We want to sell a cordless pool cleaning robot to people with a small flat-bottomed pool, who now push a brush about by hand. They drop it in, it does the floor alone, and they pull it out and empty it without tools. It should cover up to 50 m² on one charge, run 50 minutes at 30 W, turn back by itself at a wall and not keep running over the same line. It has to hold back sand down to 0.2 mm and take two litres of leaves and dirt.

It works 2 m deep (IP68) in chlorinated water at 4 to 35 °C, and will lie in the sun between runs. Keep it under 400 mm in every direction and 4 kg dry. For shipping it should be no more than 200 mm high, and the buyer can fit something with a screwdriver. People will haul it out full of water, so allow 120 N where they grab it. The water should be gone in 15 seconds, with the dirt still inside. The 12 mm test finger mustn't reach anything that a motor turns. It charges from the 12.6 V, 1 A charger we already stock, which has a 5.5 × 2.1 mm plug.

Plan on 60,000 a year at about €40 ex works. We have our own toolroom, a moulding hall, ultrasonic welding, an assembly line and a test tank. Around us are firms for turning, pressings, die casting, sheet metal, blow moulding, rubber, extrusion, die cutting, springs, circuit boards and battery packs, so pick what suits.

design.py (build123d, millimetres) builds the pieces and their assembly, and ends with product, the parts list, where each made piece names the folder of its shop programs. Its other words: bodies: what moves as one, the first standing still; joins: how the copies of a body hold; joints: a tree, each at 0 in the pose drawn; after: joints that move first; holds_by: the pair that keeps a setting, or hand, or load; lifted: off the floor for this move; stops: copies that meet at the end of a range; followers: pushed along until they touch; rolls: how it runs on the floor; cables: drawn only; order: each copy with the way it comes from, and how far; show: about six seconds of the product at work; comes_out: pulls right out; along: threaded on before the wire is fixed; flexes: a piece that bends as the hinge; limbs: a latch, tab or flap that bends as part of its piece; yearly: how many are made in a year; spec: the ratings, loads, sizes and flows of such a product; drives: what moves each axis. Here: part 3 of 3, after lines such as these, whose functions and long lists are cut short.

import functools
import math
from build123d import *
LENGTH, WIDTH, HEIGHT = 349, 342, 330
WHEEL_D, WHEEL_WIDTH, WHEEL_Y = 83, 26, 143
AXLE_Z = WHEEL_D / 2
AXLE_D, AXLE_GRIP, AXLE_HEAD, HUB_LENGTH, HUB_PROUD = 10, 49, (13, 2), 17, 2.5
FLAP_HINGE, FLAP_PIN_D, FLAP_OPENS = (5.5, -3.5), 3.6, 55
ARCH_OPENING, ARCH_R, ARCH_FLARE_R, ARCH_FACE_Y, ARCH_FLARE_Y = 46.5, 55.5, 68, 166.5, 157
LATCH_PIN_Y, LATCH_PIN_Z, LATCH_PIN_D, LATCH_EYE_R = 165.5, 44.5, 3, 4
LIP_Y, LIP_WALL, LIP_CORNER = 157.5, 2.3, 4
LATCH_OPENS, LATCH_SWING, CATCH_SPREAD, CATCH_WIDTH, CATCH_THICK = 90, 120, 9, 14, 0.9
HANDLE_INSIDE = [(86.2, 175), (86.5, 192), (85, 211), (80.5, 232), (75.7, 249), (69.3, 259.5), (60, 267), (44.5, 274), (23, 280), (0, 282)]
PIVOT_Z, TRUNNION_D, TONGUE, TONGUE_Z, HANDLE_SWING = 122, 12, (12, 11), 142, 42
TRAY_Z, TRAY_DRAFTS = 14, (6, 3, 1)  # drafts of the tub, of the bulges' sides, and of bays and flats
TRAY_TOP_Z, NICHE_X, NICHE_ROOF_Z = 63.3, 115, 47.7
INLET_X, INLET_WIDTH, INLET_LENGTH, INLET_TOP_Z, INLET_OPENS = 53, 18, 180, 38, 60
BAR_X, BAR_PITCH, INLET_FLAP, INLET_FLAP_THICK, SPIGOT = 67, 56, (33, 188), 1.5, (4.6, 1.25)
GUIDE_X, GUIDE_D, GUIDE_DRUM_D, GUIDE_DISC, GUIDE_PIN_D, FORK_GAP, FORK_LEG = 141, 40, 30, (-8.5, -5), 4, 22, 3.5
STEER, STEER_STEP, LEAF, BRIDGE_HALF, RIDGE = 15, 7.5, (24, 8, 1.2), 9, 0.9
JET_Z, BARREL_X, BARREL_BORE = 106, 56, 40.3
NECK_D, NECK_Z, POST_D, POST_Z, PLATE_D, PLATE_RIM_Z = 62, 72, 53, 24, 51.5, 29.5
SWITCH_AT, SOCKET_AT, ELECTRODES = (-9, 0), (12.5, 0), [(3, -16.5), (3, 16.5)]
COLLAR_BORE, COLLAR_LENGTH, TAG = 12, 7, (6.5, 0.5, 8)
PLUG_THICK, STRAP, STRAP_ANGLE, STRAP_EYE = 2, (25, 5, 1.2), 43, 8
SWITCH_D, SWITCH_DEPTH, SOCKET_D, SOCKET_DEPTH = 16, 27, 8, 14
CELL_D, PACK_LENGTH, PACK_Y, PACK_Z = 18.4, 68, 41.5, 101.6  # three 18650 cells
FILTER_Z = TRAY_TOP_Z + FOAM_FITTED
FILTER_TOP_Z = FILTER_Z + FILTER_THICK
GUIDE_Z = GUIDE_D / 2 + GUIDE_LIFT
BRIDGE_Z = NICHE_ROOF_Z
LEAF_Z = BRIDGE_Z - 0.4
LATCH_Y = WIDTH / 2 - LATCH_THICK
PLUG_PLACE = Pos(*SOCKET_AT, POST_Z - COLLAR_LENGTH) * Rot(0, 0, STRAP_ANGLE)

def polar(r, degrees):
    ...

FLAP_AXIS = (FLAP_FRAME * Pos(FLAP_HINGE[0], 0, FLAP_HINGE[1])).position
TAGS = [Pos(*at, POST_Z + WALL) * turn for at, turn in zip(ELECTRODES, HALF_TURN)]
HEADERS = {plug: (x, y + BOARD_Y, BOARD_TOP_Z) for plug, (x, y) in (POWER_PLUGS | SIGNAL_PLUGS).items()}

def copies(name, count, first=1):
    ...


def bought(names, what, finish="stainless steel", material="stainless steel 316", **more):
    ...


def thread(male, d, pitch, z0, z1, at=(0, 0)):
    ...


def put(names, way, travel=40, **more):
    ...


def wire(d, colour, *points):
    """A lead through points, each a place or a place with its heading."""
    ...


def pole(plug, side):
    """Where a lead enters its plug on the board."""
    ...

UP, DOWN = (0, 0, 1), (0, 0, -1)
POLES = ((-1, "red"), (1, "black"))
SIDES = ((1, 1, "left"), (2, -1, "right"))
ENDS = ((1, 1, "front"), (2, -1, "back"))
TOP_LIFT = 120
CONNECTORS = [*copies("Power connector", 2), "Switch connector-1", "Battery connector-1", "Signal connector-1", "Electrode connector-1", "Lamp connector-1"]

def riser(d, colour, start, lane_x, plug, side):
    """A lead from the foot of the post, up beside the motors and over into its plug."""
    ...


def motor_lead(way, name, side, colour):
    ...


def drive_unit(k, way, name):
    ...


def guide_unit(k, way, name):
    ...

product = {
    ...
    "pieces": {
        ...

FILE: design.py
        **bought(["Power connector"], "JST VH connector, 2 poles, 10 A: header and latching plug", "white plastic", "PA6", grams=1.5),
        **bought(["Switch connector"], "JST VH connector, 3 ways with the middle post left out, 10 A: header and latching plug", "white plastic", "PA6", grams=1.9),
        **bought(["Battery connector"], "JST NV connector, 2 poles, 10 A: header and latching plug", "white plastic", "PA6", grams=1.8),
        **bought(["Signal connector"], "JST XH connector, 2 poles, 3 A: header and keyed plug", "white plastic", "PA6", grams=0.6),
        **bought(["Electrode connector"], "JST PH connector, 2 poles, 2 A: header and keyed plug", "white plastic", "PA6", grams=0.3),
        **bought(["Lamp connector"], "JST PH connector, 3 poles with the middle one unused, 2 A: header and keyed plug", "white plastic", "PA6", grams=0.4),
        **bought(["Power switch"], "latching push switch 16 mm, 12 V 10 A, IP68, with gasket and ring lamp", grams=14, threads=[thread(True, SWITCH_D, 1, 0, -12)]),
        **bought(["Switch nut"], "panel nut M16 x 1", grams=2.5, threads=[thread(False, SWITCH_D, 1, 0, 3)]),
        **bought(["Charging socket"], "sealed DC socket 5.5 x 2.1, 12.6 V 3 A, IP68, with gasket", grams=4, threads=[thread(True, SOCKET_D, 1, 0, -9)]),
    },
    "bodies": {
        "tray": ["Tray-1"],
        "filter": ["Filter frame-1", "Filter mesh-1", "Filter seal-1", "Post seal-1"],
        "top": [copy for name, count in {
            "Dome": 1, "Bumper rim": 1, "Rim screw": 8, "Top panel": 1, "Outlet duct": 2, "Duct screw": 4, "Pivot cap": 2, "Pivot screw": 4, "Pod body": 1, "Pod screw": 4,
            "Lid seal": 1, "Pod lid": 1, "Lid screw": 8, "End cap": 2, "Cap seal": 2, "Shaft seal": 4, "Motor": 2, "Motor screw": 4, "Guard": 2, "Guard screw": 8, "Battery": 1, "Battery pad": 1,
            "Desiccant": 1, "Control board": 1, "Board screw": 4, "Power switch": 1, "Switch nut": 1, "Charging socket": 1, "Socket nut": 1,
            "Switch plate": 1, "Strap screw": 1, "Electrode": 2, "Ring terminal": 2, "Electrode nut": 2}.items() for copy in copies(name, count)] + CONNECTORS,
        "handle": ["Handle-1", "Magnet-1", *copies("Pivot arm", 2), *copies("Handle screw", 2)],
        "plug": ["Socket plug-1"],
        **{f"{name} wheel": [f"Wheel-{k}", f"Tyre-{k}", f"Hub cap-{k}"] for k, _, name in SIDES},
        **{f"{name} latch": [f"Latch-{k}"] for k, _, name in SIDES},
        **{f"{name} fork": [f"{piece}-{k}" for piece in ("Guide fork", "Guide pin", "Guide clip", "Fork screw")] for k, _, name in ENDS},
        **{f"{name} guide wheel": [f"Guide wheel-{k}"] for k, _, name in ENDS},
        **{f"{name} flap": [f"Outlet flap-{k}"] for k, _, name in ENDS},
        **{f"{name} propeller": [f"Propeller-{k}", f"Propeller clip-{k}", f"Motor rotor-{k}"] for k, _, name in ENDS},
    },
    "joins": [
        ["Filter frame-1", "Filter mesh-1", "overmould"], ["Filter seal-1", "Filter frame-1", "press"], ["Post seal-1", "Filter frame-1", "snap"],
        ["Battery pad-1", "Pod lid-1", "glue"], ["Desiccant-1", "Pod lid-1", "glue"], ["Magnet-1", "Pivot arm-2", "snap"],
        ["Switch plate-1", "Pod body-1", "weld"], ["Top panel-1", "Dome-1", "weld"], *[[bar, "Tray-1", "weld"] for bar in copies("Flap bar", 2)],  # all by ultrasound
        *[[copy, "Tray-1", "press"] for copy in copies("Scraper", 2) + copies("Latch pin", 4)],
        *[[seal, f"End cap-{k}", "press"] for k in (1, 2) for seal in copies("Shaft seal", 2, 2 * k - 1)],
        *[[plug, "Control board-1", "solder"] for plug in CONNECTORS],  # the header is soldered, the plug latched in it
        *[[f"{a}-{k}", f"{b}-{k}", how] for k in (1, 2) for a, b, how in (
            ("Tyre", "Wheel", "overmould"), ("Drain screen", "Drain mesh", "overmould"), ("Hub cap", "Wheel", "snap"), ("Axle clip", "Axle", "snap"), ("Guide clip", "Guide pin", "snap"),
            ("Propeller clip", "Motor rotor", "snap"))],
    ],

    "joints": [
        *[{"name": f"{name} wheel", "type": "hinge", "on": "tray", "moves": f"{name} wheel", "at": [0, way * (WHEEL_Y + HUB_LENGTH / 2), AXLE_Z], "axis": [0, 1, 0]} for _, way, name in SIDES],
        *[{"name": f"{name} steering", "type": "hinge", "on": "tray", "moves": f"{name} fork", "at": [way * GUIDE_X, 0, NICHE_ROOF_Z + 4], "axis": [0, 0, 1], "range": [-STEER, STEER],
           "holds_by": [f"Guide fork-{k}", "Tray-1"]} for k, way, name in ENDS],
        *[{"name": f"{name} guide wheel", "type": "hinge", "on": f"{name} fork", "moves": f"{name} guide wheel", "at": [way * GUIDE_X, 0, GUIDE_Z], "axis": [0, 1, 0]} for _, way, name in ENDS],
        # An open latch rests on its heel, clear of the floor
        *[{"name": f"{name} latch", "type": "hinge", "on": "tray", "moves": f"{name} latch", "at": [0, way * LATCH_PIN_Y, LATCH_PIN_Z], "axis": [-way, 0, 0], "range": [0, LATCH_SWING],
           "holds_by": [f"Latch-{k}", "Bumper rim-1"]} for k, way, name in SIDES],
        # Upper half and filter lie on the tray under the latches, and are lifted off by hand
        {"name": "top lift", "type": "slide", "on": "tray", "moves": "top", "at": [0, 0, FILTER_TOP_Z], "axis": [0, 0, 1], "range": [0, TOP_LIFT], "comes_out": True, "holds_by": "hand",
         "after": {"left latch": LATCH_OPENS, "right latch": LATCH_OPENS}},
        {"name": "filter lift", "type": "slide", "on": "tray", "moves": "filter", "at": [0, 0, FILTER_Z], "axis": [0, 0, 1], "range": [0, 30], "comes_out": True, "holds_by": "hand",
         "after": {"left latch": LATCH_OPENS, "right latch": LATCH_OPENS, "top lift": TOP_LIFT}},
        # In water the handle floats upright and drag lays it on a stop; in air it falls to either stop
        {"name": "handle", "type": "hinge", "on": "top", "moves": "handle", "at": [0, 0, PIVOT_Z], "axis": [0, 1, 0], "range": [-HANDLE_SWING, HANDLE_SWING], "holds_by": "load"},
        # With the robot turned over, the plug is pulled out and swings aside on its strap
        {"name": "socket plug", "type": "hinge", "on": "top", "moves": "plug", "at": list((PLUG_PLACE * Pos(STRAP_EYE / 2 - STRAP[0], 0, -STRAP[2])).position), "axis": [*polar(1, STRAP_ANGLE + 90), 0],
         "range": [0, 90], "flexes": "Socket plug-1", "lifted": True, "holds_by": ["Socket plug-1", "Switch plate-1"]},
        *[{"name": f"{name} flap", "type": "hinge", "on": "top", "moves": f"{name} flap", "at": [way * FLAP_AXIS.X, 0, FLAP_AXIS.Z], "axis": [0, -way, 0], "range": [0, FLAP_OPENS], "holds_by": "load"} for _, way, name in ENDS],
        *[{"name": f"{name} propeller", "type": "hinge", "on": "top", "moves": f"{name} propeller", "at": [way * BARREL_X, 0, JET_Z], "axis": [-way, 0, 0]} for _, way, name in ENDS],
    ],
    # The drain valves bend all round their rim, not about one line, and are left out here
    "limbs": [
        *[{"name": f"{name} inlet", "of": f"Inlet flap-{k}", "box": [[5, -INLET_FLAP[1], -1], [INLET_FLAP[0], INLET_FLAP[1], 3]], "at": [way * (BAR_X - 5), 0, INLET_TOP_Z + INLET_FLAP_THICK],
           "axis": [0, way, 0], "range": [0, INLET_OPENS]} for k, way, name in ENDS],
        *[{"name": f"{name} detent", "of": f"Guide fork-{k}", "box": [[-LEAF[0] - 1, -LEAF[1], LEAF_Z - 2], [-BRIDGE_HALF - 0.3, LEAF[1], BRIDGE_Z + 2]],
           "at": [way * (GUIDE_X - BRIDGE_HALF - 0.3), 0, LEAF_Z - LEAF[2] / 2], "axis": [0, -way, 0], "range": [0, 4.8]} for k, way, name in ENDS],
        *[{"name": f"{name} catch", "of": f"Latch-{k}", "box": [[-CATCH_WIDTH / 2 - 0.7, LIP_Y - 1, AXLE_Z + ARCH_R - 3], [CATCH_WIDTH / 2 + 0.7, LATCH_Y - 0.5, AXLE_Z + ARCH_R + 3]],
           "at": [0, way * (LATCH_Y - 0.5), AXLE_Z + ARCH_R + 0.5 + CATCH_THICK / 2], "axis": [-way, 0, 0], "range": [0, 6.5]} for k, way, name in SIDES],
    ],
    "followers": [
        *[{"joint": f"{name} catch", "between": [f"Latch-{k}", "Bumper rim-1"], "toward": -1} for k, _, name in SIDES],
        *[{"joint": f"{name} detent", "between": [f"Guide fork-{k}", "Tray-1"], "toward": -1} for k, _, name in ENDS],
    ],
    "stops": [
        *[{"joint": "handle", "at": way * HANDLE_SWING, "between": [f"Pivot arm-{k}", "Dome-1"]} for k, way, _ in SIDES],
        *[{"joint": f"{name} steering", "at": at, "between": [f"Guide fork-{k}", "Tray-1"]} for k, _, name in ENDS for at in (-STEER, STEER)],
        *[{"joint": f"{name} flap", "at": at, "between": [f"Outlet flap-{k}", f"Outlet duct-{k}"]} for k, _, name in ENDS for at in (0, FLAP_OPENS)],
        *[{"joint": f"{name} latch", "at": at, "between": [f"Latch-{k}", other]} for k, _, name in SIDES for at, other in ((0, "Bumper rim-1"), (LATCH_SWING, "Tray-1"))],
    ],
    "drives": [{"joint": f"{name} propeller", "by": [f"Motor-{k}", f"Motor rotor-{k}"], "rated": 0.045, "peak": 0.1, "speed": 25800} for k, _, name in ENDS],
    "rolls": {"along": [1, 0, 0], "wheels": [[f"{name} wheel", f"Tyre-{k}"] for k, _, name in SIDES] + [[f"{name} guide wheel", f"Guide wheel-{k}"] for k, _, name in ENDS]},
    # Battery rail: 11.1 V from the pack, 2.7 A running and held to 6 A at start, through the 7 A fuse and the power switch, which cuts both motors; 20 AWG leads on NV and VH plugs.
    # Front and back motor: one MOSFET each, with a freewheel diode and a shunt; they run in turn, and their running current is held to the motor's rating.
    # Logic rail: 5 V, 20 mA, from the board's regulator, for the controller, the Hall sensor that reads the handle's magnet, and the electrodes; a third MOSFET lights the switch's lamp from the battery rail.
    # Charging: 12.6 V, 1 A from the socket to the pack, ahead of the switch, through a 2 A fuse, a MOSFET that opens above 13.6 V, and a diode.
    # The pack's own protection board reads its thermistor, and lets it charge only from 0 to 45 C.
    "cables": [
        *[motor_lead(way, name, side, colour) for _, way, name in ENDS for side, colour in POLES],
        *[wire(1.8, colour, (pole("battery", side)[0], PACK_Y - 12.6, PACK_Z + 22.8, (0, -0.87, 0.5)), (pole("battery", side)[0], 0, 136), (pole("battery", side)[0], -26, 140), (*pole("battery", side), DOWN)) for side, colour in POLES],
        *[riser(1.8, "red", (SWITCH_AT[0] + side * 3.5, SWITCH_AT[1], POST_Z + SWITCH_DEPTH), -5 + 2 * side, "switch", side) for side in (-1, 1)],
        *[riser(1.4, colour, (SOCKET_AT[0] + side * 2, SOCKET_AT[1], POST_Z + SOCKET_DEPTH), HEADERS["charger"][0] + 1.3 * side, "charger", side) for side, colour in POLES],
        *[riser(1.1, "yellow", (place * Pos(0, TAG[0], TAG[2])).position, -11.5 + side, "electrodes", side) for side, place in zip((-1, 1), TAGS)],
        *[riser(1.1, colour, (SWITCH_AT[0], SWITCH_AT[1] - side * 4.5, POST_Z + SWITCH_DEPTH), -15 + 0.7 * side, "lamp", side) for side, colour in ((-1, "blue"), (1, "black"))],
    ],
    # Tyres, filter frame and drain screens are moulded in place over wheels and meshes, not put on them
    "order": [
        {"put": ["Tray-1"]},
        put(copies("Inlet flap", 2), UP), put(copies("Flap bar", 2), UP), put(copies("Sinking weight", 2), UP, 60), put(copies("Weight screw", 4), UP, 60),
        *[step for k, _, name in ENDS for step in ({"group": f"{name} screen", "steps": [{"put": [f"Drain mesh-{k}"]}, put(f"Drain screen-{k}", UP)]}, put(f"@{name} screen", UP, 60))],
        put(copies("Drain valve", 2), DOWN), put(copies("Drain screw", 2), DOWN), put(copies("Scraper", 2), DOWN),
        *[step for k, way, name in ENDS for step in (guide_unit(k, way, name), put(f"@{name} guide", DOWN, 60))], put(copies("Fork screw", 2), UP),
        *[step for k, way, name in SIDES for step in ({"group": f"{name} wheel", "steps": [{"put": [f"Wheel-{k}"]}, put(f"Tyre-{k}", (0, way, 0))]}, put(f"@{name} wheel", (0, way, 0)))],
        *[step for k, way, _ in SIDES for step in (put(f"Axle-{k}", (0, way, 0), 70), put(f"Axle clip-{k}", UP), put(f"Hub cap-{k}", (0, way, 0)))],
        {"group": "filter", "steps": [{"put": ["Filter mesh-1"]}, put("Filter frame-1", UP), put(["Filter seal-1", "Post seal-1"], DOWN)]}, put("@filter", UP),
        {"group": "upper half", "steps": [
            {"put": ["Dome-1"]}, put("Top panel-1", UP), put(copies("Outlet flap", 2), DOWN, 100),
            {"group": "power unit", "steps": [
                {"put": ["Pod body-1"]},
                *[step for k, way, name in ENDS for step in (drive_unit(k, way, name), put(f"@{name} drive", (way, 0, 0), 70), put(f"Guard-{k}", (way, 0, 0)), put(copies("Guard screw", 4, 4 * k - 3), (way, 0, 0)))],
                {"group": "switch plate", "steps": [
                    {"put": ["Switch plate-1"]}, put(["Power switch-1", "Charging socket-1", *copies("Electrode", 2)], DOWN), put(copies("Ring terminal", 2), UP),
                    put(["Switch nut-1", "Socket nut-1", *copies("Electrode nut", 2)], UP), put("Socket plug-1", DOWN), put("Strap screw-1", DOWN)]},
                put("@switch plate", DOWN),
                {"group": "board", "steps": [{"put": ["Control board-1"]}, put(CONNECTORS, UP)]},
                put("@board", UP), put(copies("Board screw", 4), UP), put("Battery-1", UP, 50), put("Lid seal-1", UP),
                {"group": "lid", "steps": [{"put": ["Pod lid-1"]}, put(["Battery pad-1", "Desiccant-1"], DOWN)]},
                put("@lid", UP), put(copies("Lid screw", 8), UP), *[put(f"Outlet duct-{k}", (way, 0, 0)) for k, way, _ in ENDS]]},
            put("@power unit", DOWN, 100), put(copies("Pod screw", 4), DOWN, 130), put(copies("Duct screw", 4), DOWN, 130),
            {"group": "right arm", "steps": [{"put": ["Pivot arm-2"]}, put("Magnet-1", (0, 1, 0))]}, put("@right arm", DOWN, 150), put("Pivot arm-1", DOWN, 150),
            put(copies("Pivot cap", 2), DOWN, 120), put(copies("Pivot screw", 4), DOWN, 120),
            put("Bumper rim-1", DOWN, 110), put(copies("Rim screw", 8), DOWN, 80),
            put("Handle-1", UP), *[{"put": [f"Handle screw-{k}"], "path": [[-way * 24, 0, 0], [0, 0, 30]]} for k, way, _ in SIDES]]},
        put("@upper half", UP, 80),
        *[{"put": [f"Latch-{k}"], "path": [[0, 0, 1], [0, way * 40, 0]]} for k, way, _ in SIDES],
        put(["Latch pin-1", "Latch pin-4"], (1, 0, 0), 30), put(["Latch pin-2", "Latch pin-3"], (-1, 0, 0), 30),
    ],
    "show": [
        {"move": {"back propeller": 720, "back flap": FLAP_OPENS, "front inlet": INLET_OPENS, "back inlet": INLET_OPENS, "handle": -35, "roll": 40}, "seconds": 0.7},
        {"move": {"back propeller": 3600, "roll": 300}, "seconds": 1.5, "steady": True},
        {"move": {"back flap": 0, "handle": 0}, "seconds": 0.6},
        {"move": {"front propeller": 720, "front flap": FLAP_OPENS, "handle": 35, "roll": 260}, "seconds": 0.7},
        {"move": {"front propeller": 3600, "roll": 0}, "seconds": 1.5, "steady": True},
        {"move": {"front flap": 0, "front inlet": 0, "back inlet": 0, "handle": 0}, "seconds": 0.7},
        {"move": {"left latch": LATCH_OPENS, "right latch": LATCH_OPENS, "front steering": STEER, "back steering": STEER_STEP}, "seconds": 0.6},
        {"move": {"top lift": TOP_LIFT}, "seconds": 1},
        {"move": {"filter lift": 30}, "seconds": 0.5},
        {"move": {"filter lift": 0}, "seconds": 0.5},
        {"move": {"top lift": 0}, "seconds": 1},
        {"move": {"left latch": 0, "right latch": 0, "front steering": 0, "back steering": 0}, "seconds": 0.6},
    ],
    "spec": {
        "size": [LENGTH, WIDTH, HEIGHT], "grams": 3600, "volts": 11.1, "watts": 30, "run_hours": 0.83, "ip": 68, "depth_m": 2, "use": "outdoor, under water in a pool", "celsius": [4, 35],
        "loads": [{"on": "Handle-1", "newtons": 120, "way": [0, 0, 1], "at": [0, 0, HANDLE_INSIDE[-1][1]]}],  # lifted full of water
        "flows": [{"of": "water", "bar": 0.04, "in": [INLET_X, 0, TRAY_Z + 3], "out": [way * 95, 6, 143], "open": {"front inlet": INLET_OPENS, f"{name} flap": FLAP_OPENS}, "bore": 18} for _, way, name in ENDS],
    },
}
